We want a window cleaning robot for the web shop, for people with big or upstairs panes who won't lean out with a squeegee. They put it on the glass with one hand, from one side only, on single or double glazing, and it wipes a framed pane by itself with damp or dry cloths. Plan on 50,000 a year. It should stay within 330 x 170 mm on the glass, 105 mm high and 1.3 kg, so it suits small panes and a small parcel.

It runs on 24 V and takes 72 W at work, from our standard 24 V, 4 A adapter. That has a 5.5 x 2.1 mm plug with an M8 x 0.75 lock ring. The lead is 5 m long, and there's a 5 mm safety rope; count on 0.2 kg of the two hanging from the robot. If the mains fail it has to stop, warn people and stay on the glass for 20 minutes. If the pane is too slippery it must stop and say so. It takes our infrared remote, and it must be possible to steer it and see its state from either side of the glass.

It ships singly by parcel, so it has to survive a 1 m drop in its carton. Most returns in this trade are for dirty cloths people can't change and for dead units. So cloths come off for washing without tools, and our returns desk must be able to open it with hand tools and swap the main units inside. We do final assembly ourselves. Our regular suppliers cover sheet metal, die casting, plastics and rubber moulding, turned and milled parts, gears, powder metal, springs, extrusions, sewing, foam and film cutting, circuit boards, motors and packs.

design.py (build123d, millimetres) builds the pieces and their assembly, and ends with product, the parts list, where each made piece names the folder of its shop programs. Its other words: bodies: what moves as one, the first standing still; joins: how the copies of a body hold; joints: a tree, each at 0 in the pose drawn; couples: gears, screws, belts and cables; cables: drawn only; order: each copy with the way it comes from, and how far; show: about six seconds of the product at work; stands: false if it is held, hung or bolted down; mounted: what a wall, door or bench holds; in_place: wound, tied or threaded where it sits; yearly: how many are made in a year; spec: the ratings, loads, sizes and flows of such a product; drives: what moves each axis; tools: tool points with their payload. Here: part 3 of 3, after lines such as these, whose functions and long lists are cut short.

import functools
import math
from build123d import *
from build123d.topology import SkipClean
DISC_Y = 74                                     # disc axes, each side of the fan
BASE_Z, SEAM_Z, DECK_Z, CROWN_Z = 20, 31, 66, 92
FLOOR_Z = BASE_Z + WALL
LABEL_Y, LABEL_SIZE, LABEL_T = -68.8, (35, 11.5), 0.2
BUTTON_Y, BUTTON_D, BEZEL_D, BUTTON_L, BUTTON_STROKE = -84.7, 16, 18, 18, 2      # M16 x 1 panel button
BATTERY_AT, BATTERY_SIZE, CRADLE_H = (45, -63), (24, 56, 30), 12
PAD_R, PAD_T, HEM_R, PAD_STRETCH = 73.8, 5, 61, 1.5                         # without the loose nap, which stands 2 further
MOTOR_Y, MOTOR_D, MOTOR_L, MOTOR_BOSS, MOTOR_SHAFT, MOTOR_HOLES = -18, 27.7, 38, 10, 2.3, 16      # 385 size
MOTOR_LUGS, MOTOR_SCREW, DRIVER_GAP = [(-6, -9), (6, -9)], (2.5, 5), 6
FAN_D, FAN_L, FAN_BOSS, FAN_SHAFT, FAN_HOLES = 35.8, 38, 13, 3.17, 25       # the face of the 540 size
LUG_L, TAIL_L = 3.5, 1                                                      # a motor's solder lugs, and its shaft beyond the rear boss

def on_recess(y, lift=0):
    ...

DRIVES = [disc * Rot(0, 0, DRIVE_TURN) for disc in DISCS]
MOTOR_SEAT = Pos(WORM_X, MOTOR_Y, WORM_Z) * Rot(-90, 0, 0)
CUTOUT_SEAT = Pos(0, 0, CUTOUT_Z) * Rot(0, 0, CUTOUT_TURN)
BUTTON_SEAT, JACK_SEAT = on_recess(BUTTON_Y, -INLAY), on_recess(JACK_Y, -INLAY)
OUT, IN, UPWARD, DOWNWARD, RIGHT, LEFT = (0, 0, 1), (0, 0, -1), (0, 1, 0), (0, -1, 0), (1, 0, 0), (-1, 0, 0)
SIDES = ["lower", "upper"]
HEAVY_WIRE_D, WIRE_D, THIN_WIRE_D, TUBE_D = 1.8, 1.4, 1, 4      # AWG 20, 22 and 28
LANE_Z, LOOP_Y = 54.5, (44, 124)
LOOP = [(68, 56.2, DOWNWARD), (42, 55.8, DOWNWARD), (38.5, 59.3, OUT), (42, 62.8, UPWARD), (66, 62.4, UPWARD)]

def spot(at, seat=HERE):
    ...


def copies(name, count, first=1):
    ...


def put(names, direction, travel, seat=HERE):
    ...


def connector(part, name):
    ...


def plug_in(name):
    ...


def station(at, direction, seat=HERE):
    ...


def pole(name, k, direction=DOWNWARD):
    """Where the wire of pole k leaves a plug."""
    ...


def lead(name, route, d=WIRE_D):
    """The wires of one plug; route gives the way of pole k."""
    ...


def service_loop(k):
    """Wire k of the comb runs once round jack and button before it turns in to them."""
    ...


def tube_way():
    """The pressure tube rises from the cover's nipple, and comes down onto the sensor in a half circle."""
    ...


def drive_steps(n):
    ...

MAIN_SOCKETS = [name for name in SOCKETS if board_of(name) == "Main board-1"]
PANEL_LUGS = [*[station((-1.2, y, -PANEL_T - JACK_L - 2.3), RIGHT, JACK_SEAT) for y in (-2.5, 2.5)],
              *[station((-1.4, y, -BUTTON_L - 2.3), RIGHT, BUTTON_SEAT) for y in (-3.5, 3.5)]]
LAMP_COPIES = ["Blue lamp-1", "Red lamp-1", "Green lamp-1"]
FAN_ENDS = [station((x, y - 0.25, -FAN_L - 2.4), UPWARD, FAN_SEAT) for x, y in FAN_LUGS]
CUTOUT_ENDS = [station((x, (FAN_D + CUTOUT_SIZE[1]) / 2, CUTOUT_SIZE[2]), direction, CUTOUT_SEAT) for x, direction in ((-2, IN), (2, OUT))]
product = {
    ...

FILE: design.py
    # Rails: 24 V from the outside adapter, which gives 4 A: jack, poles 1 and 2 of the supply lead, 5 A fuse, transistor, pole 3, button, pole 4, then VM.
    #   At work it carries 3 A, 72 W: fan 1.9, wiping disc 1.03, and 0.05 for the standing disc, whose bridge is on a quarter of the time at most.
    #   With all three at their current limits that is 3.9 A. The lead has a 10 A plug, and jack, button and tracks bear 5 A.
    #   14.8 V 1.5 A from the battery joins by its own 3 A fuse and diode when the mains fail; then only the fan runs.
    #   16.8 V (0.75 %) 0.23 A from a MAX1873T charges the battery, only while the button is off and the thermistor allows it.
    #   3.3 V 0.1 A comes from the step-down converter, on the adapter or on VM.
    # The latching button cuts VM, and so all three motors. The gyroscope reads the swing, and the accelerometer beside it the tilt: no encoders.
    # No brakes: at rest the two pads pin the body at both disc axes, so the worms (7.7 degrees of lead) need not lock; the bridges short the motors.
    # Disc motors: 1.03 A, 1.37 A peak, each from a DRV8870 with a shunt, by the lower and the upper motor lead.
    # Fan: 2.5 A at three-quarters duty from a low-side transistor with its freewheel diode, by the fan lead, whose 10 A plug fits no disc motor's socket;
    #   the controller reads a shunt, ramps the duty under 2.9 A and stops a jammed fan within 20 ms; until it acts, a comparator chops the pulses.
    #   If that fails, the thermal cut-out on the motor's can breaks the red lead.
    # Lamps and infrared receivers: 3.3 V and the controller's pins, by the two six-wire leads. Pressure sensor: on the main board, by the silicone tube.
    # The tube is pushed 5 mm onto each nipple, and is drawn from tip to tip
    "cables": [
        # 250 mm and more lie beyond the comb; 210 let the shell lie open beside the base with this lead plugged in
        *lead("supply", lambda k: [*service_loop(k), PANEL_LUGS[k]], HEAVY_WIRE_D),
        # the fan's red lead runs through the thermal cut-out
        *lead("fan", lambda k: [station((6 * k - 6, 28, 70), OUT), *([FAN_ENDS[1]] if k else [station((-6.4, 23.3, 75), DOWNWARD), CUTOUT_ENDS[0]])]),
        {"d": WIRE_D, "finish": "red plastic", "through": [CUTOUT_ENDS[1], station((-3.5, 21, 80), OUT), FAN_ENDS[0]]},
        *lead("battery", lambda k: [station((23 + 2.2 * k, 0, LANE_Z - 2), DOWNWARD),
                                    station((BATTERY_AT[0] + 3 * (k - 1), BATTERY_AT[1] + BATTERY_SIZE[1] / 2, FLOOR_Z + BATTERY_SIZE[2] - 5), DOWNWARD)]),
        *lead("lower motor", lambda k: [station((3 * k - 45, 3, LANE_Z - 3), DOWNWARD), station((*MOTOR_LUGS[1 - k], -MOTOR_L - LUG_L), OUT, DRIVES[0] * MOTOR_SEAT)]),
        *lead("upper motor", lambda k: [station((45 + 4 * k, 58, LANE_Z - 1), DOWNWARD), station((44 + 10 * k, 33, LANE_Z - 1), DOWNWARD),
                                        station((MOTOR_LUGS[k][0], MOTOR_LUGS[k][1] - 0.25, -MOTOR_L - 2.6), UPWARD, DRIVES[1] * MOTOR_SEAT)]),
        *lead("to pane board", lambda k: [station((2 * k - 56, 34, 43), IN), pole("pane board", 5 - k, UPWARD)], THIN_WIRE_D),
        # the loop lets the shell be lifted with this lead plugged in
        *lead("to lamp board", lambda k: [*[station((42 + 1.5 * k, y, z), direction) for y, z, direction in LOOP],
                                          station((34, 75.2 + 2 * k, 63), LEFT), pole("lamp board", k, UPWARD)], THIN_WIRE_D),
        {"d": TUBE_D, "finish": "white rubber", "through": tube_way()},
    ],
    "order": [
        {"put": ["Base-1"]}, put(copies("O-ring", 2), OUT, 35),
        {"group": "cover", "steps": [{"put": ["Chamber cover-1"]}, put("Chamber gasket-1", IN, 10), put("Fan seal-1", OUT, 15)]},
        put("@cover", OUT, 35), put(copies("Cover screw", 4), OUT, 35),
        *[step for n in (1, 2) for step in ({"group": f"drive {n}", "steps": drive_steps(n)}, put(f"@drive {n}", OUT, 50))],
        put(copies("Drive screw", 8), OUT, 25),
        # the motor stands on its rotor's tail in the nest, so that the force that presses the wheel on passes no bearing
        {"group": "fan unit", "steps": [
            {"put": ["Fan rotor-1", "Fan motor-1"]}, put("Fan housing-1", IN, 30), put(copies("Fan motor screw", 2), IN, 20),
            put("Thermal cut-out-1", UPWARD, 15, CUTOUT_SEAT),
            {"group": "wheel", "steps": [{"put": ["Impeller bush-1"]}, put("Impeller-1", OUT, 12), put("Impeller shroud-1", IN, 10)]}, put("@wheel", IN, 15)]},
        put("@fan unit", OUT, 30), put(copies("Fan screw", 4), OUT, 20),
        {"group": "pane unit", "steps": [{"put": ["Pane board-1"]}, put(connector("Socket", "pane board"), OUT, 10), plug_in("pane board")]},
        put("@pane unit", OUT, 35), put(copies("Pane board screw", 2), OUT, 35),
        put("Battery-1", OUT, 35), put("Battery cushion-1", OUT, 10),
        {"group": "main unit", "steps": [{"put": ["Main board-1"]}, put(["Pressure sensor-1"] + [connector("Socket", name) for name in MAIN_SOCKETS], OUT, 10)]},
        put("@main unit", OUT, 40), put(copies("Main board screw", 4), OUT, 15),
        {"group": "top", "steps": [
            {"put": ["Shell-1"]}, put(copies("Side vent", 2), IN, 55), put(copies("Vent screw", 4), IN, 35),
            put(copies("Grille", 2), IN, 55), put(copies("Grille screw", 2), IN, 45),
            {"group": "lamp unit", "steps": [{"put": ["Lamp board-1"]}, put(LAMP_COPIES + [connector("Socket", "lamp board")], OUT, 10), plug_in("lamp board")]},
            put("@lamp unit", IN, 45), put(copies("Lamp board screw", 2), IN, 40),
            put(["Button body-1", "Button-1"], OUT, 30, BUTTON_SEAT), put("Button nut-1", IN, 45, BUTTON_SEAT),
            put("Jack-1", IN, 45, JACK_SEAT), put("Jack nut-1", OUT, 15, JACK_SEAT)]},
        # jack and button are wired to their plug in the shell, which lies beside the base while the leads are plugged in and pressed into the comb
        *[plug_in(name) for name in sorted(MAIN_SOCKETS, key=lambda name: name == "battery")],
        put("@top", OUT, 65), put(copies("Shell screw", 6), IN, 45),
        put(["Pane window-1", "Rating label-1", *copies("Screw cover", 4)], IN, 10), put(copies("Rotary seal", 2), IN, 15),
        *[step for n in (1, 2) for step in (
            {"group": f"disc {n}", "steps": [{"put": [f"Disc hub-{n}"]}, put(f"Drive disc-{n}", IN, 15)]}, put(f"@disc {n}", IN, 15), put(f"Hub screw-{n}", IN, 15),
            {"group": f"mop {n}", "steps": [{"put": [f"Pad ring-{n}"]}, put(f"Pad-{n}", IN, 20), {"put": [f"Pad elastic-{n}"], "in_place": "threaded"}]},
            put(f"@mop {n}", IN, 20))],
        put("Badge-1", OUT, 10), put("Lamp window-1", OUT, 20), put("Warning label-1", OUT, 20, on_recess(LABEL_Y)), put("Jack cap-1", OUT, 15, JACK_SEAT),
    ],
    "show": [
        {"move": {"button": BUTTON_STROKE}, "seconds": 0.3},
        {"light": True, "move": {"fan": 1080}, "seconds": 0.6},
        {"move": {"lower disc": 35, "upper disc": 360, "fan": 3960}, "seconds": 1.1},
        {"move": {"lower disc": -35, "upper disc": -360, "fan": 9000}, "seconds": 1.9},
        {"move": {"lower disc": 25, "upper disc": 240, "fan": 13320}, "seconds": 1.6},
        {"move": {"lower disc": 0, "upper disc": 0, "fan": 15480}, "seconds": 0.8},
    ],
    "spec": {
        "size": [2 * PAD_R, CROWN_Z, 2 * (DISC_Y + PAD_R)],
        "grams": 1040,
        "volts": 24, "watts": 72,
        "loads": [{"joint": f"{side} disc", "newton_metres": 1.9} for side in SIDES],
        "flows": [{"of": "air", "in": spot((20, side * DISC_Y + 8, PAD_T + 2)), "out": spot((0, -FAN_D, DECK_Z)), "bore": 5} for side in (-1, 1)],
    },
}
